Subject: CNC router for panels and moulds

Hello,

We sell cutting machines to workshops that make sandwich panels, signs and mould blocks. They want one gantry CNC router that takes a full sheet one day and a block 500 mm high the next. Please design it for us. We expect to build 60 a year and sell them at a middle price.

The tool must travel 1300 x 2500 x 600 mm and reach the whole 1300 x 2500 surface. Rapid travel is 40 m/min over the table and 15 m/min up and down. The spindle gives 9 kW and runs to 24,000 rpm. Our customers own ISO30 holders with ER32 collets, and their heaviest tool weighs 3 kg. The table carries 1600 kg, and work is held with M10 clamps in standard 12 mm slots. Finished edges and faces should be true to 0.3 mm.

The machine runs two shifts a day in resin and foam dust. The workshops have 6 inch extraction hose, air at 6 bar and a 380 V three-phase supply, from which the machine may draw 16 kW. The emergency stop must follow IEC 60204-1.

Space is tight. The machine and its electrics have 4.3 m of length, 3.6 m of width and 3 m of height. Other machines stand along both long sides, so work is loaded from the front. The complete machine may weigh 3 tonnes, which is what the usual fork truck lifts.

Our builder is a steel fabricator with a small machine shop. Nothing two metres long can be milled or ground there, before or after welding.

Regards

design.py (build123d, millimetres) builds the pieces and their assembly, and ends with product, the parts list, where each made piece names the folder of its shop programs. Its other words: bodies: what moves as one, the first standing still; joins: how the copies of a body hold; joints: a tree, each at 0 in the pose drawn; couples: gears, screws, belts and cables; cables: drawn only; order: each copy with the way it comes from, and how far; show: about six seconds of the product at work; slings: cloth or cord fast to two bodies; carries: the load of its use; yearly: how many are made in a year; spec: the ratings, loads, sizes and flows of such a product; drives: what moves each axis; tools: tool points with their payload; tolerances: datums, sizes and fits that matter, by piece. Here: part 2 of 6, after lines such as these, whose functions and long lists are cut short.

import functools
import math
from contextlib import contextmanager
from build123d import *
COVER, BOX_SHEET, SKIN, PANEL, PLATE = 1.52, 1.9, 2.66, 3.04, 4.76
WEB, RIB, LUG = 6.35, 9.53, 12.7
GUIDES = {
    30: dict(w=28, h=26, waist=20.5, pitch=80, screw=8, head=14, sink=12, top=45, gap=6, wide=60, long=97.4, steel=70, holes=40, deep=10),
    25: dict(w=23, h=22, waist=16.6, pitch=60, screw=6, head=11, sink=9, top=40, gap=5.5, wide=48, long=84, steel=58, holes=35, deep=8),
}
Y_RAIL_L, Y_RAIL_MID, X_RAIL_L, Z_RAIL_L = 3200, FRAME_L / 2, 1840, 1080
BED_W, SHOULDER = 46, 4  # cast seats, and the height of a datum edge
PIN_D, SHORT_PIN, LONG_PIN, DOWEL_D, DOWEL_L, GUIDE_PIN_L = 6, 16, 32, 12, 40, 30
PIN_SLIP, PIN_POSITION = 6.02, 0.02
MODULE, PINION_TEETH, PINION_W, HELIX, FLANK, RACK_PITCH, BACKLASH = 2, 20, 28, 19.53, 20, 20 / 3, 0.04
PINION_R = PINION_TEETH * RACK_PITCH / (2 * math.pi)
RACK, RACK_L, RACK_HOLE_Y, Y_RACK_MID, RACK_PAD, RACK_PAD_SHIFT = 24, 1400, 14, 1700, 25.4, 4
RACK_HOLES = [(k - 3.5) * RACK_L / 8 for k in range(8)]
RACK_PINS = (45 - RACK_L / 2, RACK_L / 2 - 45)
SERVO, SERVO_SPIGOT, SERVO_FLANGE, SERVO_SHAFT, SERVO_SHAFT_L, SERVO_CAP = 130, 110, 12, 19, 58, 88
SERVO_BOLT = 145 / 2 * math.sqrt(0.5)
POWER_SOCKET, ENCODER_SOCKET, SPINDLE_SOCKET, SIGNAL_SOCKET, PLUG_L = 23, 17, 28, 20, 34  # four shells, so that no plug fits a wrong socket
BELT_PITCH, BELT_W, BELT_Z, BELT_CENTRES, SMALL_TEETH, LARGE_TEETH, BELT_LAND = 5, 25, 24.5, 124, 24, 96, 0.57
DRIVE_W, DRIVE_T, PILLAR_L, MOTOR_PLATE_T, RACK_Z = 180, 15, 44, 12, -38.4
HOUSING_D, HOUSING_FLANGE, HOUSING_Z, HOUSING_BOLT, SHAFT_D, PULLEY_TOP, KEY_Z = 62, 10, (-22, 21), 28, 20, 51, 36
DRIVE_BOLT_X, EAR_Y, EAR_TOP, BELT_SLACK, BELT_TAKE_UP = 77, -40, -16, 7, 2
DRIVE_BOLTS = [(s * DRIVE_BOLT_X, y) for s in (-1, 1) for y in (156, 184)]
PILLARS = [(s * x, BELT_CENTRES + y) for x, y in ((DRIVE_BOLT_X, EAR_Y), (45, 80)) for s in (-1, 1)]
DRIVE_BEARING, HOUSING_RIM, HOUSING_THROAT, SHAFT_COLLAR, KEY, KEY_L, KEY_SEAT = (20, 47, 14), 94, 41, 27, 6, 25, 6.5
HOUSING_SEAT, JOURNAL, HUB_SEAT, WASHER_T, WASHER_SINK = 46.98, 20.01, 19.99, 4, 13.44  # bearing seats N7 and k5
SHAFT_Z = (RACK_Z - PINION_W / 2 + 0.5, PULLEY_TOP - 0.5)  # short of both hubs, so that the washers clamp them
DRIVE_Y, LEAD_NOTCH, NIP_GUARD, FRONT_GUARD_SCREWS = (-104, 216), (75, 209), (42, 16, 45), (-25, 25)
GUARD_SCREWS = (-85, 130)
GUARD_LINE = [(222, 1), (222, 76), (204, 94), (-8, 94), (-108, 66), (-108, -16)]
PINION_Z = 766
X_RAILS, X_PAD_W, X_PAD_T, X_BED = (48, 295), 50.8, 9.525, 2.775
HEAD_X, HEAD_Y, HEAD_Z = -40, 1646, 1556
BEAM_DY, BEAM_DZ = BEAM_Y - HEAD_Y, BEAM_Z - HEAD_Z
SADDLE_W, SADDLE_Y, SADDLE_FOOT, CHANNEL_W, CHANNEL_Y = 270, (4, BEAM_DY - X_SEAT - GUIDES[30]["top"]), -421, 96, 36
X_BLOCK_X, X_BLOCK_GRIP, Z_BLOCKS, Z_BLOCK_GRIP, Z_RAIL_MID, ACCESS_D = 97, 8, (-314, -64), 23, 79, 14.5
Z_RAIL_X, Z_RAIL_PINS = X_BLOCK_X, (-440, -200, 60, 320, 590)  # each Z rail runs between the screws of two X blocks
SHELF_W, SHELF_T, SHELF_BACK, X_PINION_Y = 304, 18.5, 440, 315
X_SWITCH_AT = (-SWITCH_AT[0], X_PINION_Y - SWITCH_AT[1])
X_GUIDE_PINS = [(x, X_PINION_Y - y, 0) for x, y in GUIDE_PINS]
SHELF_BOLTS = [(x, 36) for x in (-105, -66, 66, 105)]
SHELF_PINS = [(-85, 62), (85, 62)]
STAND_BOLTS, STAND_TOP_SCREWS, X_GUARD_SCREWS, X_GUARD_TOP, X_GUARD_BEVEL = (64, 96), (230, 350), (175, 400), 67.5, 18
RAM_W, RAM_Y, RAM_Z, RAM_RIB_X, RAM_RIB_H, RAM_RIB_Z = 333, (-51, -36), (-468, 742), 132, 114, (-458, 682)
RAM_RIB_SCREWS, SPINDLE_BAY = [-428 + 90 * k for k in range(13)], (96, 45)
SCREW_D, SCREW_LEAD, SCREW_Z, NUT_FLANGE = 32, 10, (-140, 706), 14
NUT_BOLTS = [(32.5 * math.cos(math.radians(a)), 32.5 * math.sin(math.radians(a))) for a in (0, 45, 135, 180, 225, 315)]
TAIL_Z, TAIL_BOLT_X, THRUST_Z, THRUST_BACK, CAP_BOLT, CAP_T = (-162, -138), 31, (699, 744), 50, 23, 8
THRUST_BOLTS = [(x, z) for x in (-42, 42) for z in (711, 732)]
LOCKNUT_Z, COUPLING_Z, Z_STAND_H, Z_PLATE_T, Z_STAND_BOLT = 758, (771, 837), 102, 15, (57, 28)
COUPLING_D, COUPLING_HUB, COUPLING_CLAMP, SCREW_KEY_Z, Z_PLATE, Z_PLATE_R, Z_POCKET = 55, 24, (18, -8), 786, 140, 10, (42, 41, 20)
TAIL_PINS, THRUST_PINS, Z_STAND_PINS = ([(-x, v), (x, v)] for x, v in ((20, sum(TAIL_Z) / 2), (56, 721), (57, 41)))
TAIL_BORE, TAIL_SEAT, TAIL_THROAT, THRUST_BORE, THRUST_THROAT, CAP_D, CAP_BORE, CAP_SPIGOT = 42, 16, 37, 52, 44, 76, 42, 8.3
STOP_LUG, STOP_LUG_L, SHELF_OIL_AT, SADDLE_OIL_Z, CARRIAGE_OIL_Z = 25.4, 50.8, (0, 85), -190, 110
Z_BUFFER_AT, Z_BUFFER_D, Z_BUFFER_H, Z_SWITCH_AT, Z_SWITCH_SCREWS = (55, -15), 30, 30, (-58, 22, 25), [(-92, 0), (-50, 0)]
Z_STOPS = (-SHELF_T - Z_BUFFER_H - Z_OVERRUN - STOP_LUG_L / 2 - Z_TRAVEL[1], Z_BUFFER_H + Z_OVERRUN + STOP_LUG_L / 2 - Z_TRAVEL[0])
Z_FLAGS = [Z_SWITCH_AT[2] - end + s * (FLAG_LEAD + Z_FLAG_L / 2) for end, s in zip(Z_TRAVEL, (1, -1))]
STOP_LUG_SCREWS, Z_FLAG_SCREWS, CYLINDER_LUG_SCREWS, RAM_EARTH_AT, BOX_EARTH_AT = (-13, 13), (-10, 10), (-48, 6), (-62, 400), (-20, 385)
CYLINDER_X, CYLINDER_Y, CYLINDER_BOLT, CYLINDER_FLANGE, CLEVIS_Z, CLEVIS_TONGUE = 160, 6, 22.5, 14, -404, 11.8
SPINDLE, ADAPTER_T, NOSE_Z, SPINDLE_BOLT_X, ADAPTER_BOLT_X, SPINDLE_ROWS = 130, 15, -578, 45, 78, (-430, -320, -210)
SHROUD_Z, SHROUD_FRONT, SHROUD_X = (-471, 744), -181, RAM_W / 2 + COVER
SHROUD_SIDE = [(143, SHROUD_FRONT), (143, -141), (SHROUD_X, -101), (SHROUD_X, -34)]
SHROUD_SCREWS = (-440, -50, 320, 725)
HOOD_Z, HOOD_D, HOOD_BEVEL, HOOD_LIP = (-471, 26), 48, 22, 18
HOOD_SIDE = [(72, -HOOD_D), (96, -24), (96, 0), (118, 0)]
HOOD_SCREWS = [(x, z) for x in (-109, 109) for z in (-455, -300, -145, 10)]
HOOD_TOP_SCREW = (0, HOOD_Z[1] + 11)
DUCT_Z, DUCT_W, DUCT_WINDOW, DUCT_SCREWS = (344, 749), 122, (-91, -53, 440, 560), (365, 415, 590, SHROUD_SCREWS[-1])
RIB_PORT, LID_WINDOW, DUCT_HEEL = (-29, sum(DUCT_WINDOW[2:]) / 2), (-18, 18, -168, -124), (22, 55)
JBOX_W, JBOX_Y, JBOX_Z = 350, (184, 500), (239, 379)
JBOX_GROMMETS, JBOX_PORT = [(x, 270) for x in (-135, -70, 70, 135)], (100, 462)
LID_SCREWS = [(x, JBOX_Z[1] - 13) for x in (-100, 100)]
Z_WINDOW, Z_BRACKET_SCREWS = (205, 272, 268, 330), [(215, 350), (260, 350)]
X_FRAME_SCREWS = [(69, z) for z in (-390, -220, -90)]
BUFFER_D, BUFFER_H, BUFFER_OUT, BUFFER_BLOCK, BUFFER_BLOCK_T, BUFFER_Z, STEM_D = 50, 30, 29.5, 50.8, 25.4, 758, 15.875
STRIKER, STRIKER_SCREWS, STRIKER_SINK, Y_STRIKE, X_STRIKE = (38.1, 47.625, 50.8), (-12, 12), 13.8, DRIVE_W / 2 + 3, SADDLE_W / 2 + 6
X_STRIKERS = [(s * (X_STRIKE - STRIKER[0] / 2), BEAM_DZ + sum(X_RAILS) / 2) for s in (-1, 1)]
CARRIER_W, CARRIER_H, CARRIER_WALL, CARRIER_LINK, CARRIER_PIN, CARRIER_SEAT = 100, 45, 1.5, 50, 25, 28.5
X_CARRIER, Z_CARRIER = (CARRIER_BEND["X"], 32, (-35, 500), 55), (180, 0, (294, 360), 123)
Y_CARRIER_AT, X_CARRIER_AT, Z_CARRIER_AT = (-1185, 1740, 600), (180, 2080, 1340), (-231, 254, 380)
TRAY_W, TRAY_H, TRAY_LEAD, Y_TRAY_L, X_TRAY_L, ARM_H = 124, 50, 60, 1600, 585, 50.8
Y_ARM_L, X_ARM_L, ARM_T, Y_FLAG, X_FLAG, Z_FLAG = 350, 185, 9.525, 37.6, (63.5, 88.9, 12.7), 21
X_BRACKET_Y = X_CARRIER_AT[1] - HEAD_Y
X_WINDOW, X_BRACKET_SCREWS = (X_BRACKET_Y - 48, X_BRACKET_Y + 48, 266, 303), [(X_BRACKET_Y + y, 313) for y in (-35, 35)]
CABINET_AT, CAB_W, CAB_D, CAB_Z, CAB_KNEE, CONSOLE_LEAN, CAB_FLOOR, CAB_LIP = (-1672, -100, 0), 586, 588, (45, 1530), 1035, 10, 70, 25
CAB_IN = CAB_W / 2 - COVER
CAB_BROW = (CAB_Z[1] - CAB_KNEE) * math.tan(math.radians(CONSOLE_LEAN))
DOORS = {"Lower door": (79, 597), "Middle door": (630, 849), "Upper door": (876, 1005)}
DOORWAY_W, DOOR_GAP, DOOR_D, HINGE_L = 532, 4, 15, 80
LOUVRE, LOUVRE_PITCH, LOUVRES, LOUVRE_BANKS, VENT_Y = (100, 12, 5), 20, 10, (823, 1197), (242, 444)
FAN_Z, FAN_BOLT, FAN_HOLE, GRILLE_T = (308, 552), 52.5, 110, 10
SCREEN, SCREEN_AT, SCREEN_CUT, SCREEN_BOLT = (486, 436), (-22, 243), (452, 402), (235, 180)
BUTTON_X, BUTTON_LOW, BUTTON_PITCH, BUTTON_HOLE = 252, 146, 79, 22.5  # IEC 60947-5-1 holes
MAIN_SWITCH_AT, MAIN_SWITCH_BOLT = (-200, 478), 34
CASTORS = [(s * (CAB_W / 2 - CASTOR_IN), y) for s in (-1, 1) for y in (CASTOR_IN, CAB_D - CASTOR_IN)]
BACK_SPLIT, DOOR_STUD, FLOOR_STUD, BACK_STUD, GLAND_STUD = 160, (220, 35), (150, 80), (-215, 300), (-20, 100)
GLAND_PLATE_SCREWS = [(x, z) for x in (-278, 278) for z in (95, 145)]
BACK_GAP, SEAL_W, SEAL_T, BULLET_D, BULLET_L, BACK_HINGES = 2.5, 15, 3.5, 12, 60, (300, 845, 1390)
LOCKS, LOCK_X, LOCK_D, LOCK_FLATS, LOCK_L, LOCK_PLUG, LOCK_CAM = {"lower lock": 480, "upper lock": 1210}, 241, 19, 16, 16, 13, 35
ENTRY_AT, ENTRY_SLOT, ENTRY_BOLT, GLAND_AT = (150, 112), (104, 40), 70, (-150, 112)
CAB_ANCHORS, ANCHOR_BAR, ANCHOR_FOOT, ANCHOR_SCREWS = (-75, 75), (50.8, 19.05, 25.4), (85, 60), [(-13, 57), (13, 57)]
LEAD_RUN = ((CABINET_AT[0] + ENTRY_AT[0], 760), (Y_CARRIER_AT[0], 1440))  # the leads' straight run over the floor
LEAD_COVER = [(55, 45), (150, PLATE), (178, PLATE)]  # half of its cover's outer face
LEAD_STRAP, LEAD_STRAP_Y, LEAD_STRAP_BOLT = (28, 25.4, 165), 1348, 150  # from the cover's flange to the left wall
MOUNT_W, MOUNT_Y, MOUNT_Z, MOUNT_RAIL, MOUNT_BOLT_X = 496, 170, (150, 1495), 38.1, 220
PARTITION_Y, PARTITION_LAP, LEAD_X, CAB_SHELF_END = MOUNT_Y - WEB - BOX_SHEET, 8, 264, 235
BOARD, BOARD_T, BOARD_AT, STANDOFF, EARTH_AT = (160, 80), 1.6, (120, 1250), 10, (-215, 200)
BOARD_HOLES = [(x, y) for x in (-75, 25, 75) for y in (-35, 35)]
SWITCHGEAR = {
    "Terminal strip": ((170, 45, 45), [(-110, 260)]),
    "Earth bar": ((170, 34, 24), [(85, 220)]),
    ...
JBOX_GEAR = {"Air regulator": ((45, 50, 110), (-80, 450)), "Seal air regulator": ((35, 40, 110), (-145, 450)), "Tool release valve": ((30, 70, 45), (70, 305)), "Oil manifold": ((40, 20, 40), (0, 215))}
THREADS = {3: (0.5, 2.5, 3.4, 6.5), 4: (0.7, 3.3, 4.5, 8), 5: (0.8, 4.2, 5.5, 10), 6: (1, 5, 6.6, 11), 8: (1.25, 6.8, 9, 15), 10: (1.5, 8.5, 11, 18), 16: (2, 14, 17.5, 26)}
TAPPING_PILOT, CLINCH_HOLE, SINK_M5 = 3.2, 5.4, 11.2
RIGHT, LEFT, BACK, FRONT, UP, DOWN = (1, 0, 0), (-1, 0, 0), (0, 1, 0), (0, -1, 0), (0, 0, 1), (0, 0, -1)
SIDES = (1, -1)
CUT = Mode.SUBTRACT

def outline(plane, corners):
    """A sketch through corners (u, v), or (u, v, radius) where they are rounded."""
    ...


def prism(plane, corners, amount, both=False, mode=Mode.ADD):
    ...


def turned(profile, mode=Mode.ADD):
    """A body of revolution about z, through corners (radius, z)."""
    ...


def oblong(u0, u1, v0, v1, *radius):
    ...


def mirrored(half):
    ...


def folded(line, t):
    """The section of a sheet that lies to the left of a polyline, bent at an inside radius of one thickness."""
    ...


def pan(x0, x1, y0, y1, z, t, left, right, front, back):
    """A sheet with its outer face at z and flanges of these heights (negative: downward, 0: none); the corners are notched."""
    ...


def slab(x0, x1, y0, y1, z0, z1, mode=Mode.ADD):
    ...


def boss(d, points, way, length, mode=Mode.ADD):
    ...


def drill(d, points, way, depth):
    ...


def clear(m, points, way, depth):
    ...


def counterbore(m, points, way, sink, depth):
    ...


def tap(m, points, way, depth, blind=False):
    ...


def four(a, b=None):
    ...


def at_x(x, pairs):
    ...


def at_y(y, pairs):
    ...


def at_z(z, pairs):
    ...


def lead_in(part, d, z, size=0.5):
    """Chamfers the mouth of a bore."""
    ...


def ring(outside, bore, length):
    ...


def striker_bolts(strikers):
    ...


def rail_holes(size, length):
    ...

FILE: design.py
def make_motor_plate():  # as narrow as the motor above its ears, so that a driver reaches the drive plate's screws
    ear, waist, top = DRIVE_W / 2 - 1, SERVO / 2 + 1, DRIVE_Y[1] - BELT_CENTRES - BELT_TAKE_UP
    with BuildPart() as plate:
        prism(Plane.XY, [(*corner, 3) for corner in mirrored([(ear, -70), (ear, EAR_TOP), (waist, EAR_TOP), (waist, top)])], -MOTOR_PLATE_T)
        with BuildSketch():
            Circle(SERVO_SPIGOT / 2)
            with Locations(*((x, y - BELT_CENTRES + (BELT_SLACK - BELT_TAKE_UP) / 2) for x, y in PILLARS)):
                SlotCenterToCenter(BELT_SLACK + BELT_TAKE_UP, THREADS[8][2], rotation=90)
            with Locations(*((x, top) for x, _ in PILLARS[2:])):  # the upper slots are open
                Rectangle(THREADS[8][2], 2 * BELT_SLACK)
        extrude(amount=-MOTOR_PLATE_T, mode=CUT)
        lead_in(plate, SERVO_SPIGOT, 0)
        tap(8, at_z(0, four(SERVO_BOLT)), DOWN, MOTOR_PLATE_T)
        tap(5, [(s * DRIVE_BOLT_X, EAR_TOP, -MOTOR_PLATE_T / 2) for s in SIDES], FRONT, EAR_TOP - EAR_Y)  # jack screws tighten the belt
    return plate.part


def make_bearing_housing():  # seats for two 6204 bearings
    (low, high), r = HOUSING_Z, HOUSING_D / 2 - 0.02
    rim, seat, throat, width = HOUSING_RIM / 2, HOUSING_SEAT / 2, HOUSING_THROAT / 2, DRIVE_BEARING[2]
    with BuildPart() as housing:
        turned([(seat + 0.5, low), (r, low), (r, -HOUSING_FLANGE), (rim, -HOUSING_FLANGE), (rim, 0), (r, 0), (r, high - 1), (r - 1, high), (seat + 0.5, high), (seat, high - 0.5),
                (seat, high - width), (throat, high - width), (throat, low + width), (seat, low + width), (seat, low + 0.5)])
        clear(6, at_z(0, four(HOUSING_BOLT)), DOWN, HOUSING_FLANGE)
    return housing.part


def make_pinion_shaft():
    r, hub, collar, seat, (low, high) = JOURNAL / 2, HUB_SEAT / 2, SHAFT_COLLAR / 2, RACK_Z + PINION_W / 2, SHAFT_Z
    with BuildPart() as shaft:
        turned([(0, low), (hub - 0.5, low), (hub, low + 0.5), (hub, seat), (collar, seat), (collar, HOUSING_Z[0]), (r, HOUSING_Z[0]), (r, HOUSING_Z[1]),
                (hub, HOUSING_Z[1] + 1), (hub, high - 0.5), (hub - 0.5, high), (0, high)])
        with BuildSketch(Plane.YZ.offset(KEY_SEAT)):  # DIN 6885 keyways
            with Locations((0, RACK_Z), (0, KEY_Z)):
                SlotOverall(KEY_L, KEY, rotation=90)
        extrude(amount=4, mode=CUT)
        tap(6, [(0, 0, high)], DOWN, 14, blind=True)
        tap(6, [(0, 0, low)], UP, 14, blind=True)
    return shaft.part


def make_bearing_spacer():
    return ring(SHAFT_COLLAR, SHAFT_D + 0.5, HOUSING_Z[1] - HOUSING_Z[0] - 2 * DRIVE_BEARING[2])


def make_end_washer():
    with BuildPart() as washer:
        boss(30, [(0, 0, 0)], UP, WASHER_T)
        with Locations((0, 0, WASHER_T)):
            CounterSinkHole(THREADS[6][2] / 2, WASHER_SINK / 2, WASHER_T, 90)
    return washer.part


def make_pillar():
    return ring(18, 9, PILLAR_L)


def make_pinion_guard():
    half, top, deep = NIP_GUARD
    with BuildPart() as guard:
        pan(-half, half, -half, top, -HOUSING_FLANGE, COVER, -deep, -deep, -deep, 0)
        with BuildSketch(Plane.XY.offset(-HOUSING_FLANGE)):
            with Locations((0, half / 2)):
                SlotCenterToCenter(half, HOUSING_D + 1, rotation=90)
        extrude(amount=-COVER, mode=CUT)
        clear(6, [(s * HOUSING_BOLT, -HOUSING_BOLT, -HOUSING_FLANGE) for s in SIDES], DOWN, COVER)
    return guard.part


def make_guard_band():
    with BuildPart() as band:
        prism(Plane.YZ, folded(GUARD_LINE, COVER), DRIVE_W / 2, both=True)
        with BuildSketch(Plane.XY.offset(GUARD_LINE[2][1])):
            with Locations((0, BELT_CENTRES)):
                RectangleRounded(SERVO + 6, SERVO + 6, 5)
                Rectangle(SERVO + 34, POWER_SOCKET + 4)  # passes the motor's socket
        extrude(amount=-COVER, mode=CUT)
    return band.part


def make_guard_side():
    with BuildPart() as side:
        prism(Plane.YZ, folded(GUARD_LINE, COVER)[:len(GUARD_LINE)] + [(135, GUARD_LINE[-1][1]), (135, GUARD_LINE[0][1])], COVER / 2, both=True)
        with Locations((0, BUFFER_Z - PINION_Z, 1)):  # passes the striker
            Box(COVER, STRIKER[1] + 3, STRIKER[2], align=(Align.CENTER, Align.CENTER, Align.MAX), mode=CUT)
        clear(5, [(-COVER / 2, y, DRIVE_T / 2) for y in GUARD_SCREWS], RIGHT, COVER)
    return side.part


# ---------------------------------------------------------------- saddle


def x_block_bolts():
    return [(s * X_BLOCK_X + x, BEAM_DZ + rail + z) for s in SIDES for rail in X_RAILS for x, z in four(GUIDES[30]["holes"] / 2)]


def z_block_bolts():
    return [(s * Z_RAIL_X + x, block + z) for s in SIDES for block in Z_BLOCKS for x, z in four(GUIDES[25]["holes"] / 2)]


def make_saddle():
    t = SADDLE_Y[1] - SADDLE_Y[0]
    with BuildPart() as saddle:
        slab(-SADDLE_W / 2, SADDLE_W / 2, *SADDLE_Y, SADDLE_FOOT, -SHELF_T)
        slab(-CHANNEL_W / 2, CHANNEL_W / 2, 0, CHANNEL_Y, SADDLE_FOOT, 0, CUT)
        slab(Z_RAIL_X + GUIDES[25]["wide"] / 2, SADDLE_W / 2, SADDLE_Y[0] - SHOULDER, SADDLE_Y[0], SADDLE_FOOT, -SHELF_T)  # datum of the right Z blocks
        counterbore(8, at_y(SADDLE_Y[0] - SHOULDER, x_block_bolts()), BACK, t + SHOULDER - X_BLOCK_GRIP, t + SHOULDER)
        counterbore(6, at_y(SADDLE_Y[1], z_block_bolts()), FRONT, t - Z_BLOCK_GRIP, t)
        drill(7, [(s * Z_RAIL_X, SADDLE_Y[0], SADDLE_OIL_Z) for s in SIDES], BACK, t)  # for oil tubes
        tap(10, at_z(-SHELF_T, SHELF_BOLTS), DOWN, 19, blind=True)
        drill(PIN_D, at_z(0, SHELF_PINS), DOWN, LONG_PIN + 2)
        tap(10, at_y(SADDLE_Y[1], striker_bolts(X_STRIKERS)), FRONT, 16, blind=True)
        for s in SIDES:
            tap(5, at_x(s * SADDLE_W / 2, X_FRAME_SCREWS), (-s, 0, 0), 9, blind=True)
    return saddle.part


def make_shelf():  # carries the ball nut, the balance cylinders and the X drive
    edge = [(126, -10), (126, -24), (192, -24, 4), (192, 44, 4), (SHELF_W / 2, 44), (SHELF_W / 2, SHELF_BACK, 4)]
    with BuildPart() as shelf:
        prism(Plane.XY, [(-45, -10), (-45, -32), (78, -32), (78, -10), *edge, *((-c[0], *c[1:]) for c in reversed(edge))], -SHELF_T)
        drill(50.5, [(0, 0, 0)], DOWN, SHELF_T)
        drill(134, [(0, X_PINION_Y, 0)], DOWN, SHELF_T)
        drill(7, at_z(0, [SHELF_OIL_AT]), DOWN, SHELF_T)
        for x in (CYLINDER_X, -CYLINDER_X):
            drill(46, [(x, CYLINDER_Y, 0)], DOWN, SHELF_T)
            slab(x - 8, x + 8, -24, CYLINDER_Y, -SHELF_T, 0, CUT)  # passes the cylinder's elbow
        drill(20, [(*X_SWITCH_AT, 0)], DOWN, SHELF_T)
        clear(10, at_z(0, SHELF_BOLTS), DOWN, SHELF_T)
        drill(PIN_D, at_z(0, SHELF_PINS), DOWN, SHELF_T)
        drill(DOWEL_D, X_GUIDE_PINS, DOWN, SHELF_T)
        tap(10, [(x, X_PINION_Y - y, 0) for x, y in DRIVE_BOLTS], DOWN, SHELF_T)
        tap(8, at_z(0, NUT_BOLTS + [Z_BUFFER_AT]), DOWN, SHELF_T)
        tap(6, at_z(0, [(s * CYLINDER_X + x, CYLINDER_Y + y) for s in SIDES for x, y in four(CYLINDER_BOLT)]), DOWN, SHELF_T)
        tap(5, at_z(0, Z_SWITCH_SCREWS), DOWN, SHELF_T)
        for s in SIDES:
            tap(8, [(s * SHELF_W / 2, y, -SHELF_T / 2) for y in STAND_BOLTS], (-s, 0, 0), 15, blind=True)
            tap(5, [(s * SHELF_W / 2, y, -SHELF_T / 2) for y in X_GUARD_SCREWS], (-s, 0, 0), 10, blind=True)
    return shelf.part


def make_x_guard():
    half, back, top, hem = SHELF_W / 2 + COVER, SHELF_BACK + COVER + 1, X_GUARD_TOP, 1 - SHELF_T
    brow, notch = back - X_GUARD_BEVEL, 2 * COVER + 1
    with BuildPart() as guard:
        pan(-half, half, 112, brow - notch, top, COVER, hem - top, hem - top, 0, 0)
        prism(Plane.YZ, folded([(back, hem), (back, top - X_GUARD_BEVEL), (brow, top), (X_PINION_Y - DRIVE_Y[1] + 2, top)], COVER), half - notch, both=True)
        for s in SIDES:
            prism(Plane.YZ.offset(s * half), [(brow - notch, hem), (back, hem), (back, top - X_GUARD_BEVEL), (brow + notch, top - notch), (brow - notch, top - notch)], -s * COVER)
        prism(Plane.XY.offset(top), oblong(-DRIVE_W / 2, DRIVE_W / 2, 0, X_PINION_Y - BELT_CENTRES + 73, 3), -COVER, mode=CUT)
        clear(5, [(-half, y, -SHELF_T / 2) for y in X_GUARD_SCREWS], RIGHT, 2 * half)
        drill(22, [(*X_SWITCH_AT, top)], DOWN, COVER)
    return guard.part


def make_x_guard_front():
    y = X_PINION_Y - DRIVE_Y[1]
    with BuildPart() as front:
        slab(3 - SHELF_W / 2, SHELF_W / 2 - 3, y - SKIN, y, 1, X_GUARD_TOP)
        clear(5, [(x, y, DRIVE_T / 2) for x in FRONT_GUARD_SCREWS], FRONT, SKIN)
        clear(8, [(0, y, DRIVE_T / 2)], FRONT, SKIN)  # for the jack screw's key
    return front.part


def make_box_stand():
    with BuildPart() as stand:
        prism(Plane.YZ, [(50, -22), (110, -22), (110, 20), (100, 40), (100, JBOX_Z[0] - 34, 70), (384, JBOX_Z[0] - 34), (384, JBOX_Z[0]), (50, JBOX_Z[0])], LUG / 2, both=True)
        clear(8, [(-LUG / 2, y, -SHELF_T / 2) for y in STAND_BOLTS], RIGHT, LUG)
        tap(6, [(0, y, JBOX_Z[0]) for y in STAND_TOP_SCREWS], DOWN, 12, blind=True)
    return stand.part


def make_junction_box():
    half, high = JBOX_W / 2, JBOX_Z[1] - JBOX_Z[0] - 2 * BOX_SHEET
    with BuildPart() as box:
        pan(-half, half, *JBOX_Y, JBOX_Z[0], BOX_SHEET, high, high, high, high)
        for s, window, holes in ((1, X_WINDOW, X_BRACKET_SCREWS), (-1, Z_WINDOW, Z_BRACKET_SCREWS)):
            prism(Plane.YZ.offset(s * half), oblong(*window, 5), -s * BOX_SHEET, mode=CUT)
            drill(CLINCH_HOLE, at_x(s * half, holes), (-s, 0, 0), BOX_SHEET)
        drill(22, at_y(JBOX_Y[0], JBOX_GROMMETS), BACK, BOX_SHEET)
        drill(36, at_z(JBOX_Z[0], [JBOX_PORT]), UP, BOX_SHEET)
        drill(6, at_z(JBOX_Z[0], [BOX_EARTH_AT]), UP, BOX_SHEET)
        drill(CLINCH_HOLE, at_y(JBOX_Y[0], LID_SCREWS), BACK, JBOX_Y[1] - JBOX_Y[0])
        clear(6, [(s * (SHELF_W + LUG) / 2, y, JBOX_Z[0]) for s in SIDES for y in STAND_TOP_SCREWS], UP, BOX_SHEET)
        drill(CLINCH_HOLE, [(x + u, y + v, JBOX_Z[0]) for size, (x, y) in JBOX_GEAR.values() for u, v in ears(size)], UP, BOX_SHEET)
    return box.part


def make_junction_lid():
    with BuildPart() as lid:
        pan(-JBOX_W / 2, JBOX_W / 2, JBOX_Y[0] - COVER, JBOX_Y[1] + COVER, JBOX_Z[1], COVER, 0, 0, -22, -22)
        clear(4, at_y(JBOX_Y[0] - COVER, LID_SCREWS), BACK, JBOX_Y[1])
    return lid.part


def make_x_carrier_bracket():
    x, floor = X_CARRIER_AT[0] + X_CARRIER[2][0] - HEAD_X, X_CARRIER_AT[2] + X_CARRIER[2][1] - CARRIER_SEAT - HEAD_Z
    with BuildPart() as bracket:
        pan(JBOX_W / 2, x + 80, X_BRACKET_Y - TRAY_W / 2, X_BRACKET_Y + TRAY_W / 2, floor - SKIN, SKIN, 68, 0, 62, 62)
        prism(Plane.YZ.offset(JBOX_W / 2), oblong(*X_WINDOW, 5), SKIN, mode=CUT)
        clear(4, at_x(JBOX_W / 2, X_BRACKET_SCREWS), RIGHT, SKIN)
        clear(5, [(x + CARRIER_PIN, X_BRACKET_Y + s * CARRIER_PIN, floor) for s in SIDES], DOWN, SKIN)
    return bracket.part


def make_z_carrier_bracket():
    x, y, z = Z_CARRIER_AT
    with BuildPart() as bracket:
        pan(x - TRAY_W / 2, -JBOX_W / 2, JBOX_Y[0], y + CARRIER_SEAT + SKIN, 252, SKIN, 60, 108, 60, 198)
        prism(Plane.YZ.offset(-JBOX_W / 2), oblong(*Z_WINDOW, 5), -SKIN, mode=CUT)
        clear(4, at_x(-JBOX_W / 2, Z_BRACKET_SCREWS), LEFT, SKIN)
        clear(5, [(x + s * CARRIER_PIN, y + CARRIER_SEAT, z + CARRIER_PIN) for s in SIDES], BACK, SKIN)
    return bracket.part


def make_switch_bracket():
    x, y, z = Z_SWITCH_AT
    with BuildPart() as bracket:
        pan(x - 42, x + 16, y - 31, y, 0, SKIN, 0, 0, 0, z + 15)
        tap(12, [Z_SWITCH_AT], FRONT, SKIN)  # M12 x 1
        clear(5, at_z(0, Z_SWITCH_SCREWS), UP, SKIN)
    return bracket.part


# ---------------------------------------------------------------- ram


def ram_rib_bolts():
    return [(s * RAM_RIB_X, z) for s in SIDES for z in RAM_RIB_SCREWS]


def stop_lug_bolts():
    return [(Z_BUFFER_AT[0], stop + z) for stop in Z_STOPS for z in STOP_LUG_SCREWS]


def small_lug_bolts():
    return [(Z_SWITCH_AT[0], flag + z) for flag in Z_FLAGS for z in Z_FLAG_SCREWS] + [(s * CYLINDER_X, CLEVIS_Z + z) for s in SIDES for z in CYLINDER_LUG_SCREWS]


def z_rail_pins():
    return [(Z_RAIL_X + (GUIDES[25]["w"] + PIN_D) / 2, z) for z in Z_RAIL_PINS]


def make_ram_plate():  # the back of a bolted box: nothing is welded to its ground faces
    t = RAM_Y[1] - RAM_Y[0]
    with BuildPart() as plate:
        slab(-RAM_W / 2, RAM_W / 2, *RAM_Y, *RAM_Z)
        prism(Plane.XZ, oblong(-30, 30, -90, 100, 25), -RAM_Y[0], mode=CUT)
        tap(6, [(s * Z_RAIL_X, RAM_Y[0], Z_RAIL_MID + z) for s in SIDES for z in rail_holes(25, Z_RAIL_L)] + at_y(RAM_Y[0], [RAM_EARTH_AT]), BACK, t)
        tap(8, [(s * ADAPTER_BOLT_X, RAM_Y[0], z) for s in SIDES for z in SPINDLE_ROWS], BACK, t)
        clear(5, at_y(RAM_Y[0], small_lug_bolts()), BACK, t)
        clear(6, at_y(RAM_Y[0], ram_rib_bolts()), BACK, t)
        clear(8, [(s * TAIL_BOLT_X, RAM_Y[0], sum(TAIL_Z) / 2) for s in SIDES], BACK, t)
        clear(10, at_y(RAM_Y[0], THRUST_BOLTS + stop_lug_bolts()), BACK, t)
        drill(PIN_D, at_y(RAM_Y[0], z_rail_pins() + TAIL_PINS + THRUST_PINS), BACK, t)
        drill(ACCESS_D, at_y(RAM_Y[0], x_block_bolts()), BACK, t)
        for s, heights in ((1, SHROUD_SCREWS), (-1, SHROUD_SCREWS[:-1] + DUCT_SCREWS)):
            tap(5, [(s * RAM_W / 2, sum(RAM_Y) / 2, z) for z in heights], (-s, 0, 0), 10, blind=True)
    return plate.part


def make_ram_rib():
    with BuildPart() as rib:
        slab(-LUG / 2, LUG / 2, -RAM_RIB_H, 0, *RAM_RIB_Z)
        drill(50, [(-LUG / 2, *RIB_PORT)], RIGHT, LUG)  # for cables and cooling air
        for y, way in ((0, FRONT), (-RAM_RIB_H, BACK)):
            tap(6, [(0, y, z) for z in RAM_RIB_SCREWS], way, 13, blind=True)
    return rib.part


def make_ram_face():  # closes the box
    half, top = SPINDLE_BAY
    with BuildPart() as face:
        prism(Plane.XZ, oblong(-RAM_RIB_X - 8, RAM_RIB_X + 8, *RAM_RIB_Z, 3), PLATE)
        prism(Plane.XZ, oblong(-half, half, RAM_Z[0] - 50, top, 30), PLATE, mode=CUT)
        clear(6, at_y(0, ram_rib_bolts()), FRONT, PLATE)
        drill(ACCESS_D, [(x, 0, z) for x, z in x_block_bolts() if abs(x) > half], FRONT, PLATE)
    return face.part


def make_cylinder_lug():  # for an ISO 8140 clevis
    with BuildPart() as lug:
        prism(Plane.YZ, [(RAM_Y[1] - CYLINDER_Y, -58), (-22, -58), (18, -22, 10), (18, 16, 10), (RAM_Y[1] - CYLINDER_Y, 16)], CLEVIS_TONGUE / 2, both=True)
        with BuildSketch(Plane.YZ):
            SlotOverall(16, 12.4)  # lets the rod find its own line
        extrude(amount=RIB, both=True, mode=CUT)
        tap(5, [(0, RAM_Y[1] - CYLINDER_Y, z) for z in CYLINDER_LUG_SCREWS], BACK, 12, blind=True)
    return lug.part


def make_stop_lug():
    with BuildPart() as lug:
        slab(-STOP_LUG / 2, STOP_LUG / 2, 0, 36, -STOP_LUG_L / 2, STOP_LUG_L / 2)
        tap(10, [(0, 0, z) for z in STOP_LUG_SCREWS], BACK, 18, blind=True)
    return lug.part


def make_tail_block():  # seat for a 6004 bearing, which floats in it
    with BuildPart() as block:
        slab(-40, 40, RAM_Y[1], 28, *TAIL_Z)
        drill(TAIL_THROAT, [(0, 0, TAIL_Z[0])], UP, TAIL_Z[1] - TAIL_Z[0])
        drill(TAIL_BORE, [(0, 0, TAIL_Z[1])], DOWN, TAIL_SEAT)
        lead_in(block, TAIL_BORE, TAIL_Z[1])
        tap(8, [(s * TAIL_BOLT_X, RAM_Y[1], sum(TAIL_Z) / 2) for s in SIDES], BACK, 18, blind=True)
        drill(PIN_D, at_y(RAM_Y[0], TAIL_PINS), BACK, LONG_PIN + 1)
    return block.part


def make_thrust_block():  # seat for a pair of 7205 bearings
    with BuildPart() as block:
        slab(-SERVO / 2, SERVO / 2, RAM_Y[1], THRUST_BACK, *THRUST_Z)
        drill(THRUST_THROAT, [(0, 0, THRUST_Z[0])], UP, THRUST_Z[1] - THRUST_Z[0])
        drill(THRUST_BORE, [(0, 0, SCREW_Z[1])], UP, THRUST_Z[1] - SCREW_Z[1])
        lead_in(block, THRUST_BORE, THRUST_Z[1])
        tap(10, at_y(RAM_Y[1], THRUST_BOLTS), BACK, 18, blind=True)
        tap(5, at_z(THRUST_Z[1], four(CAP_BOLT)), DOWN, 10, blind=True)
        tap(6, at_z(THRUST_Z[1], four(*Z_STAND_BOLT)), DOWN, 12, blind=True)
        drill(PIN_D, at_y(RAM_Y[0], THRUST_PINS), BACK, LONG_PIN + 1)
        drill(PIN_D, at_z(THRUST_Z[1], Z_STAND_PINS), DOWN, SHORT_PIN / 2 + 1)
    return block.part


def make_bearing_cap():
    spigot = THRUST_BORE / 2 - 0.05
    with BuildPart() as cap:
        turned([(CAP_BORE / 2, -CAP_SPIGOT), (spigot - 0.5, -CAP_SPIGOT), (spigot, 0.5 - CAP_SPIGOT), (spigot, 0), (CAP_D / 2, 0), (CAP_D / 2, CAP_T), (CAP_BORE / 2, CAP_T)])
        clear(5, at_z(0, four(CAP_BOLT)), UP, CAP_T)
    return cap.part


def make_screw_spacer():
    return ring(33, 25.1, LOCKNUT_Z - SCREW_Z[1] - 30)


def make_z_motor_stand():
    with BuildPart() as stand:
        slab(-SERVO / 2, SERVO / 2, RAM_Y[1], THRUST_BACK, 0, Z_STAND_H)
        prism(Plane.XY, oblong(-Z_POCKET[0], Z_POCKET[0], -80, *Z_POCKET[1:]), Z_STAND_H, mode=CUT)
        clear(6, at_z(0, four(*Z_STAND_BOLT)), UP, Z_STAND_H)
        for d, z, way in ((PIN_SLIP, 0, UP), (PIN_D, Z_STAND_H, DOWN)):
            drill(d, at_z(z, Z_STAND_PINS), way, SHORT_PIN / 2 + 1)
    return stand.part


def make_z_motor_plate():
    with BuildPart() as plate:
        with BuildSketch():
            RectangleRounded(Z_PLATE, Z_PLATE, Z_PLATE_R)
            Circle(SERVO_SPIGOT / 2, mode=CUT)
        extrude(amount=-Z_PLATE_T)
        lead_in(plate, SERVO_SPIGOT, 0)
        counterbore(6, at_z(0, four(*Z_STAND_BOLT)), DOWN, 7, Z_PLATE_T)
        drill(PIN_D, at_z(0, Z_STAND_PINS), DOWN, Z_PLATE_T)
        tap(8, at_z(0, four(SERVO_BOLT)), DOWN, Z_PLATE_T)
    return plate.part


def make_spindle_adapter():
    with BuildPart() as adapter:
        slab(-92, 92, -ADAPTER_T, 0, SPINDLE_ROWS[0] - 30, SPINDLE_ROWS[-1] + 30)
        counterbore(8, [(s * SPINDLE_BOLT_X, 0, z) for s in SIDES for z in SPINDLE_ROWS], FRONT, 8.5, ADAPTER_T)
        clear(8, [(s * ADAPTER_BOLT_X, 0, z) for s in SIDES for z in SPINDLE_ROWS], FRONT, ADAPTER_T)
    return adapter.part


def make_ram_cover():
    with BuildPart() as cover:
        prism(Plane.XY.offset(SHROUD_Z[0]), folded(mirrored(SHROUD_SIDE), COVER), SHROUD_Z[1] - SHROUD_Z[0])
        prism(Plane.XZ.offset(-SHROUD_FRONT), oblong(-80, 80, SHROUD_Z[0] - 20, HOOD_Z[1] - 20, 10), -COVER, mode=CUT)
        with BuildSketch(Plane.YZ.offset(SHROUD_X)):
            with Locations((-64, 528)):
                with GridLocations(1, 17, 1, 14):
                    SlotOverall(52, 9)
        extrude(amount=-COVER, mode=CUT)
        # Open to the rear: the cover slides off forward, and duct and cables stay
        prism(Plane.YZ.offset(-SHROUD_X), oblong(DUCT_WINDOW[0] - 3, 0, DUCT_WINDOW[2] - 5, DUCT_WINDOW[3] + 5, 5), COVER, mode=CUT)
        for z in DUCT_SCREWS:
            prism(Plane.YZ.offset(-SHROUD_X), oblong(sum(RAM_Y) / 2 - 3.5, 0, z - 3, z + 3, 2), COVER, mode=CUT)
        clear(5, [(-SHROUD_X, sum(RAM_Y) / 2, z) for z in SHROUD_SCREWS], RIGHT, 2 * SHROUD_X)
        drill(TAPPING_PILOT, at_y(SHROUD_FRONT, HOOD_SCREWS + [HOOD_TOP_SCREW]), BACK, COVER)
    return cover.part


def make_ram_cover_lid():
    edge = folded(mirrored(SHROUD_SIDE[:-1] + [(SHROUD_X, RAM_Y[0] - 1)]), COVER)
    with BuildPart() as lid:
        prism(Plane.XY, edge[len(edge) // 2:], -COVER)
        prism(Plane.XY, oblong(*LID_WINDOW, 5), -COVER, mode=CUT)  # for the motor's cables
    return lid.part

def make_spindle_hood():
    (x, y), top = HOOD_SIDE[0], HOOD_Z[1]
    facet = math.dist(*HOOD_SIDE[:2])
    with BuildPart() as hood:
        prism(Plane.XY.offset(HOOD_Z[0]), folded(mirrored(HOOD_SIDE)[::-1], COVER), top - HOOD_Z[0])
        slab(-x - 2.5, x + 2.5, y - COVER, y + HOOD_BEVEL, top - HOOD_BEVEL, top, CUT)
        for s in SIDES:  # mitres under the bevel of its top
            corners = [(0, top - HOOD_BEVEL), (4, top - HOOD_BEVEL), (facet - 1, top), (0, top)]
            prism(Plane((s * x, y, 0), (1, s, 0), (s, -1, 0)), [(s * u, z) for u, z in corners], 2 * COVER, both=True, mode=CUT)
        clear(4, at_y(0, HOOD_SCREWS), FRONT, COVER)
    return hood.part


def make_hood_lid():
    (narrow, front), (half, _) = HOOD_SIDE[:2]
    slope = Plane((0, front, -HOOD_BEVEL), RIGHT, (0, -1, 1))
    with BuildPart() as lid:
        prism(Plane.YZ, folded([(front, -HOOD_BEVEL), (front + HOOD_BEVEL, 0), (0, 0), (0, HOOD_LIP)], COVER), half, both=True)
        for s in SIDES:
            prism(slope, [(s * narrow, 0), (s * half, 0), (s * half, math.hypot(HOOD_BEVEL, HOOD_BEVEL) - 1.5)], 2 * COVER, both=True, mode=CUT)
        clear(4, [(0, 0, HOOD_TOP_SCREW[1] - HOOD_Z[1])], FRONT, COVER)
    return lid.part


def make_cable_duct():
    x, y, z = Z_CARRIER_AT[0], Z_CARRIER_AT[1] - Z_CARRIER[2][1] - CARRIER_SEAT - SKIN, Z_CARRIER_AT[2] + Z_CARRIER[2][0]
    line = [(-SHROUD_X - DUCT_W, y + 56), (-SHROUD_X - DUCT_W, y), (-SHROUD_X, y), (-SHROUD_X, SHROUD_SIDE[-1][1])]
    with BuildPart() as duct:
        prism(Plane.XY.offset(DUCT_Z[0]), folded(line, SKIN), DUCT_Z[1] - DUCT_Z[0])
        prism(Plane.YZ.offset(line[0][0]), oblong(line[0][1], line[0][1] + DUCT_HEEL[0], DUCT_Z[0], DUCT_Z[0] + DUCT_HEEL[1]), SKIN)
        prism(Plane.YZ.offset(-SHROUD_X), oblong(*DUCT_WINDOW, 5), -SKIN, mode=CUT)
        clear(5, [(-SHROUD_X, sum(RAM_Y) / 2, z) for z in DUCT_SCREWS], LEFT, SKIN)
        clear(5, [(x + s * CARRIER_PIN, y, z + CARRIER_PIN) for s in SIDES], BACK, SKIN)
    return duct.part


# ---------------------------------------------------------------- cabinet

CONSOLE = Plane((0, 0, CAB_KNEE), RIGHT, (0, -math.cos(math.radians(CONSOLE_LEAN)), math.sin(math.radians(CONSOLE_LEAN))))
BUTTONS = [(BUTTON_X, BUTTON_LOW + k * BUTTON_PITCH) for k in range(4)]
FANS = [(y, z) for y in VENT_Y for z in FAN_Z]
# Grommets in the partition: for the earth wire, the screen's lead and the buttons' leads
LEAD_WAYS = [(LEAD_X, 110), (-LEAD_X, 1260), *((LEAD_X, CAB_KNEE + up - 18) for _, up in BUTTONS)]
CAB_LINE = [(CAB_D, CAB_Z[1] - CAB_LIP), (CAB_D, CAB_Z[1]), (CAB_BROW, CAB_Z[1]), (0, CAB_KNEE), (0, CAB_Z[0])]


def make_cabinet_shell():
    with BuildPart() as shell:
        prism(Plane.YZ, folded(CAB_LINE, COVER), CAB_IN, both=True)
        for low, high in DOORS.values():
            slab(-DOORWAY_W / 2, DOORWAY_W / 2, 0, COVER, low, high, CUT)
        with BuildSketch(CONSOLE):
            with Locations(SCREEN_AT):
                Rectangle(*SCREEN_CUT)
                with Locations(*four(*SCREEN_BOLT)):
                    Circle(THREADS[4][2] / 2)
            with Locations(*BUTTONS):
                Circle(BUTTON_HOLE / 2)
        extrude(amount=-COVER, mode=CUT)
    return shell.part


def louvre():
    """The hood of a louvre that opens downward, standing on x = 0."""
    long, wide, high = LOUVRE
    with BuildPart() as hood:
        prism(Plane.XZ, [(0, -wide / 2), (high, -wide / 2), (0, wide / 2)], long / 2, both=True)
        for s in SIDES:
            split(bisect_by=Plane((0, s * long / 2, 0), z_dir=(1, s, 0)), keep=Keep.BOTTOM)
    return hood.part


def make_cabinet_side(side):
    vents = [(y, bank + k * LOUVRE_PITCH) for y in VENT_Y for bank in LOUVRE_BANKS for k in range(LOUVRES)]
    back = CAB_D - 2 * COVER - 1
    with BuildPart() as panel:
        prism(Plane.YZ, [(back, CAB_Z[0]), (back, CAB_Z[1]), *CAB_LINE[2:]], -COVER)
        prism(Plane.XY.offset(CAB_FLOOR + 10), folded([(0, back - 10), (0, CAB_D), (-CAB_LIP, CAB_D)], COVER), CAB_Z[1] - CAB_FLOOR - CAB_LIP - 11)
        with Locations(*at_x(0, vents)):
            add(louvre())
        with Locations(*at_x(-COVER, vents)):
            add(louvre(), mode=CUT)
        drill(TAPPING_PILOT, [(x - CAB_W / 2, CAB_D, z) for x, z in GLAND_PLATE_SCREWS if x > 0], FRONT, COVER)
        if side > 0:
            drill(FAN_HOLE, at_x(0, FANS), LEFT, COVER)
            clear(4, [(0, y + u, z + v) for y, z in FANS for u, v in four(FAN_BOLT)], LEFT, COVER)
        else:
            mirror(about=Plane.YZ, mode=Mode.REPLACE)
    return panel.part


def make_cabinet_floor():
    with BuildPart() as floor:
        slab(-CAB_IN, CAB_IN, COVER, CAB_D, 0, PLATE)
        clear(10, at_z(0, CASTORS), UP, PLATE)
        drill(6, at_z(0, [FLOOR_STUD]), UP, PLATE)
    return floor.part


def make_anchor_block():  # welded under the cabinet floor, behind the gland plate
    wide, deep, high = ANCHOR_BAR
    with BuildPart() as block:
        slab(-wide / 2, wide / 2, -deep, 0, CAB_FLOOR - high, CAB_FLOOR)
        tap(8, at_y(0, ANCHOR_SCREWS), FRONT, deep)
    return block.part


def make_cabinet_anchor():  # takes an M10 floor anchor
    deep, hole = ANCHOR_FOOT
    with BuildPart() as anchor:
        prism(Plane.YZ, folded([(0, CAB_FLOOR), (0, 0), (deep, 0)], WEB), ANCHOR_BAR[0] / 2, both=True)
        clear(8, at_y(0, ANCHOR_SCREWS), BACK, WEB)
        clear(10, [(0, hole, 0)], UP, WEB)
    return anchor.part


def make_cover_strap():  # its foot is welded onto the lead cover's flange
    deep, wide, high = LEAD_STRAP
    with BuildPart() as strap:
        prism(Plane.XZ, folded([(-deep, PLATE), (0, PLATE), (0, high)], PLATE), wide / 2, both=True)
        clear(8, [(-PLATE, 0, LEAD_STRAP_BOLT)], RIGHT, PLATE)
    return strap.part


def make_lead_cover():  # ramped on both sides, with countersunk holes for floor screws
    length = math.dist(*LEAD_RUN)
    with BuildPart() as cover:
        prism(Plane.YZ, folded(mirrored(LEAD_COVER)[::-1], PLATE), length)
        with Locations(*((x, s * 165, PLATE) for x in (60, length - 60) for s in SIDES)):
            CounterSinkHole(THREADS[6][2] / 2, WASHER_SINK / 2, PLATE, 90)
    return cover.part


def make_cabinet_back():  # the service door
    with BuildPart() as back:
        prism(Plane.XZ, oblong(-CAB_W / 2 - BULLET_D, CAB_W / 2, BACK_SPLIT + 1, CAB_Z[1], 3), -SKIN)
        for z in LOCKS.values():
            with BuildSketch(Plane.XZ):
                with Locations((LOCK_X, z)):
                    Circle(LOCK_D / 2 + 0.15)
                    Rectangle(2 * LOCK_D, LOCK_FLATS + 0.3, mode=Mode.INTERSECT)
            extrude(amount=-SKIN, mode=CUT)
        drill(6, at_y(0, [BACK_STUD]), BACK, SKIN)
    return back.part


def make_lock_keeper():
    with BuildPart() as keeper:
        slab(0, 19.05, -ARM_T, 0, -25, 25)
    return keeper.part


def make_door_sill():  # carries the seal's face across the foot of the doorway
    with BuildPart() as sill:
        slab(CAB_LIP + 0.5 - CAB_W / 2, CAB_W / 2 - CAB_LIP - 0.5, -SKIN, 0, BACK_SPLIT - 20, BACK_SPLIT + CAB_LIP)
    return sill.part


def make_gland_plate():
    with BuildPart() as plate:
        prism(Plane.XZ, oblong(-CAB_W / 2, CAB_W / 2, CAB_Z[0], BACK_SPLIT, 3), -COVER)
        with BuildSketch(Plane.XZ):
            with Locations(ENTRY_AT):
                RectangleRounded(ENTRY_SLOT[0] + 4, ENTRY_SLOT[1] + 4, 4)
        extrude(amount=-COVER, mode=CUT)
        drill(32.5, at_y(0, [GLAND_AT]), BACK, COVER)
        drill(6, at_y(0, [GLAND_STUD]), BACK, COVER)
        clear(4, at_y(0, GLAND_PLATE_SCREWS), BACK, COVER)
        clear(8, [(x + u, 0, z) for x in CAB_ANCHORS for u, z in ANCHOR_SCREWS], BACK, COVER)
        drill(TAPPING_PILOT, [(ENTRY_AT[0] + s * ENTRY_BOLT, 0, ENTRY_AT[1]) for s in SIDES], BACK, COVER)
    return plate.part


def make_door(name):
    low, high = DOORS[name]
    with BuildPart() as door:
        pan(DOOR_GAP - DOORWAY_W / 2, DOORWAY_W / 2 - DOOR_GAP, DOOR_GAP, high - low - DOOR_GAP, 0, COVER, *[-DOOR_D] * 4)
        drill(6, [(DOOR_STUD[0], high - low - DOOR_STUD[1], 0)], DOWN, COVER)  # for a flush earth stud
        if low < MAIN_SWITCH_AT[1] < high:
            x, y = MAIN_SWITCH_AT[0], MAIN_SWITCH_AT[1] - low
            drill(14, [(x, y, 0)], DOWN, COVER)
            clear(4, [(x + u, y + v, 0) for u, v in four(MAIN_SWITCH_BOLT)], DOWN, COVER)
    return door.part


def make_mounting_rail():
    with BuildPart() as rail:
        slab(-CAB_IN, CAB_IN, -ARM_T, 0, -MOUNT_RAIL / 2, MOUNT_RAIL / 2)
        tap(6, [(s * MOUNT_BOLT_X, 0, 0) for s in SIDES], FRONT, ARM_T)
    return rail.part


MOUNT_RAILS = (MOUNT_Z[0] + 20, MOUNT_Z[1] - 20)


def make_partition():  # with the mounting plate it shuts the 400 V bay off from the front doors and their dust
    screen_screws = [CONSOLE.from_local_coords((SCREEN_AT[0] - SCREEN_BOLT[0], SCREEN_AT[1] + s * SCREEN_BOLT[1])) for s in SIDES]
    with BuildPart() as partition:
        prism(Plane.XZ, oblong(-CAB_IN, CAB_IN, CAB_FLOOR + PLATE, CAB_Z[1] - COVER), -BOX_SHEET)
        prism(Plane.XZ, oblong(PARTITION_LAP - MOUNT_W / 2, MOUNT_W / 2 - PARTITION_LAP, MOUNT_RAILS[0] + MOUNT_RAIL / 2, MOUNT_RAILS[1] - MOUNT_RAIL / 2, 5), -BOX_SHEET, mode=CUT)
        clear(6, [(s * MOUNT_BOLT_X, 0, z) for s in SIDES for z in MOUNT_RAILS], BACK, BOX_SHEET)
        drill(22, at_y(0, LEAD_WAYS), BACK, BOX_SHEET)
        drill(11, [(p.X, 0, p.Z - (PARTITION_Y - p.Y) * math.tan(math.radians(CONSOLE_LEAN))) for p in screen_screws], BACK, BOX_SHEET)  # for the driver
    return partition.part


def make_cabinet_shelf():  # for the keyboard and the hand wheel; it leaves room for the doors' earth wires
    with BuildPart() as shelf:
        slab(-CAB_IN, CAB_SHELF_END, COVER, PARTITION_Y, -BOX_SHEET, 0)
    return shelf.part


def make_mounting_plate():  # the switchgear faces the locked service door
    with BuildPart() as plate:
        prism(Plane.XY, oblong(-MOUNT_W / 2, MOUNT_W / 2, *MOUNT_Z, 5), -WEB)
        clear(6, [(s * MOUNT_BOLT_X, y, 0) for s in SIDES for y in MOUNT_RAILS], DOWN, WEB)
        tap(4, [(x + u, y + v, 0) for size, places in SWITCHGEAR.values() for x, y in places for u, v in ears(size)], DOWN, WEB)
        tap(3, [(BOARD_AT[0] + u, BOARD_AT[1] + v, 0) for u, v in BOARD_HOLES], DOWN, WEB)
        tap(6, at_z(0, [EARTH_AT]), DOWN, WEB)
        x, y = -MAIN_SWITCH_AT[0], MAIN_SWITCH_AT[1]
        drill(14, [(x, y, 0)], DOWN, WEB)
        clear(4, [(x + u, y + v, 0) for u, v in four(MAIN_SWITCH_BOLT)], DOWN, WEB)
    return plate.part


def make_interface_board():  # isolates the home switches and drives the Z brake
    with BuildPart() as board:
        with BuildSketch():
            Rectangle(*BOARD)
            with Locations(*BOARD_HOLES):
                Circle(1.6, mode=CUT)
        extrude(amount=BOARD_T)
    return board.part


# ---------------------------------------------------------------- bought parts


def rail_section(size, play=0.0):
    g = GUIDES[size]
    w, n, h = g["w"] / 2 + play, g["waist"] / 2 + play, g["h"]
    return mirrored([(w, 0), (w, h * 0.45), (n, h * 0.58), (n, h * 0.68), (w, h * 0.8), (w, h * 0.95 + play), (w - h * 0.05, h + play)])


def make_rail(size, length):
    g = GUIDES[size]
    holes = [(x, 0, g["h"]) for x in rail_holes(size, length)]
    with BuildPart() as rail:
        prism(Plane.YZ, rail_section(size), length / 2, both=True)
        clear(g["screw"], holes, DOWN, g["h"])
        drill(g["head"], holes, DOWN, g["sink"])
    return rail.part


OIL_UNION = 10


def make_guide_block(size):
    g = GUIDES[size]
    with BuildPart() as block:
        slab(-g["steel"] / 2, g["steel"] / 2, -g["wide"] / 2, g["wide"] / 2, g["gap"], g["top"])
        slab(-g["long"] / 2, g["long"] / 2, 1 - g["wide"] / 2, g["wide"] / 2 - 1, g["gap"], g["top"] - 2)  # end caps and wipers
        prism(Plane.YZ, rail_section(size, 0.15), g["long"], both=True, mode=CUT)
        boss(7, [(g["long"] / 2, 0, g["top"] - 7)], RIGHT, OIL_UNION)
        drill(4, [(g["long"] / 2, 0, g["top"] - 7)], RIGHT, OIL_UNION)
        tap(g["screw"], at_z(g["top"], four(g["holes"] / 2)), DOWN, g["deep"])
    return block.part


def make_rack():
    lean, half = math.tan(math.radians(FLANK)) / math.cos(math.radians(HELIX)), RACK_PITCH / 4
    gap = mirrored([(half - 1.25 * MODULE * lean, 1.25 * MODULE), (half + MODULE * lean, -MODULE)])
    count = round(RACK_L / RACK_PITCH / 2) + 2
    teeth = [(k * RACK_PITCH + x - RACK / 2 * math.tan(math.radians(HELIX)), y) for k in range(-count, count + 1) for x, y in gap]
    side = outline(Plane.XY.offset(-RACK / 2), teeth + [(teeth[-1][0], RACK - MODULE), (teeth[0][0], RACK - MODULE)])
    holes = [(x, RACK_HOLE_Y, RACK / 2) for x in RACK_HOLES]
    with BuildPart() as rack:
        extrude(side, RACK / math.cos(math.radians(HELIX)), dir=(math.sin(math.radians(HELIX)), 0, math.cos(math.radians(HELIX))))
        slab(0.05 - RACK_L / 2, RACK_L / 2 - 0.05, -RACK, RACK, -RACK, RACK, Mode.INTERSECT)
        counterbore(6, holes, DOWN, 7, RACK)
        drill(PIN_D, [(x, RACK_HOLE_Y, RACK / 2) for x in RACK_PINS], DOWN, RACK)
    return rack.part


def make_pinion():
    flank = math.atan(math.tan(math.radians(FLANK)) / math.cos(math.radians(HELIX)))
    base, root, tip = PINION_R * math.cos(flank), PINION_R - 1.25 * MODULE, PINION_R + MODULE
    twist = PINION_W * math.tan(math.radians(HELIX)) / PINION_R

    def point(tooth, s, r):
        roll = math.acos(min(base / r, 1))
        half = (RACK_PITCH / 2 - BACKLASH) / (2 * PINION_R) + math.tan(flank) - flank - math.tan(roll) + roll
        angle = 2 * math.pi * tooth / PINION_TEETH + twist / 2 + s * half
        return r * math.cos(angle), r * math.sin(angle)

    with BuildSketch(Plane.XY.offset(-PINION_W / 2)) as section:
        with BuildLine():
            for k in range(PINION_TEETH):
                for s in SIDES:
                    Line(point(k, s, root), point(k, s, base))
                    ThreePointArc(point(k, s, base), point(k, s, PINION_R), point(k, s, tip))
                Line(point(k, -1, tip), point(k, 1, tip))
                Line(point(k, 1, root), point(k + 1, -1, root))
        make_face()
    with BuildPart() as pinion:
        add(Solid.extrude_linear_with_rotation(section.sketch.face(), (0, 0, -PINION_W / 2), (0, 0, PINION_W), -math.degrees(twist)))
        keyed_bore(SHAFT_D, -PINION_W / 2, PINION_W / 2)
    return pinion.part


def keyed_bore(d, z0, z1):  # DIN 6885 keyway, 6 P9: a tight seat, for a drive that reverses
    drill(d, [(0, 0, z0)], UP, z1 - z0)
    slab(0, d / 2 + 2.8, -KEY / 2, KEY / 2, z0, z1, CUT)


def pitch_radius(teeth):
    return teeth * BELT_PITCH / (2 * math.pi)


def toothed_rim(teeth, z0, z1, first):  # HTD 5M
    r = pitch_radius(teeth) - BELT_LAND
    with BuildSketch(Plane.XY.offset(z0)) as rim:
        Circle(r)
        with PolarLocations(r - 0.5, teeth, first):
            Circle(1.7, mode=CUT)
    extrude(rim.sketch, z1 - z0)


def make_large_pulley():
    with BuildPart() as pulley:
        toothed_rim(LARGE_TEETH, BELT_Z - 1.5, PULLEY_TOP, 180 / LARGE_TEETH)
        boss(28, [(0, 0, HOUSING_Z[1])], UP, 5)
        turned(oblong(22, 64, PULLEY_TOP - 16, PULLEY_TOP), CUT)
        keyed_bore(SHAFT_D, HOUSING_Z[1], PULLEY_TOP)
    return pulley.part


def make_small_pulley():
    low, high = BELT_Z - 1, BELT_Z + BELT_W + 1
    with BuildPart() as pulley:
        toothed_rim(SMALL_TEETH, low, high, 0)
        boss(44, [(0, 0, low - 1.5), (0, 0, high)], UP, 1.5)
        keyed_bore(SERVO_SHAFT + 0.02, low - 1.5, high + 1.5)
        tap(5, [(0, 0, KEY_Z)], LEFT, 20)
    return pulley.part


def make_belt():
    small, large = pitch_radius(SMALL_TEETH), pitch_radius(LARGE_TEETH)
    lean = math.asin((large - small) / BELT_CENTRES)
    wrap, span = small * (math.pi / 2 - lean), BELT_CENTRES * math.cos(lean)

    def point(run, inset):
        """A point inside the pitch line, so far along it from the top of the small pulley."""
        angle = min(run, wrap) / small + max(run - wrap - span, 0) / large
        along = min(max(run - wrap, 0) / span, 1)
        r = small + (large - small) * along - inset
        return r * math.sin(angle), BELT_CENTRES * (1 - along) + r * math.cos(angle)

    half = wrap + span + large * (math.pi / 2 + lean)
    teeth = [point(k * BELT_PITCH, BELT_LAND + 0.4) for k in range(int(half / BELT_PITCH) + 1)]
    with BuildPart() as belt:
        with BuildSketch(Plane.XY.offset(BELT_Z)):
            for inset, mode in ((-1.2, Mode.ADD), (BELT_LAND, CUT)):
                d, c, a, b = mirrored([point(wrap, inset), point(wrap + span, inset)])
                with BuildLine():
                    ThreePointArc(c, point(0, inset), a)
                    Line(a, b)
                    ThreePointArc(b, point(half, inset), d)
                    Line(d, c)
                make_face(mode=mode)
            with Locations(teeth[0], *mirrored(teeth[1:])):
                Circle(1.4)
        extrude(amount=BELT_W, dir=UP)
    return belt.part


def make_key():
    with BuildPart() as key:
        with BuildSketch(Plane.YZ.offset(KEY_SEAT)):
            SlotOverall(KEY_L, KEY, rotation=90)
        extrude(amount=KEY)
    return key.part
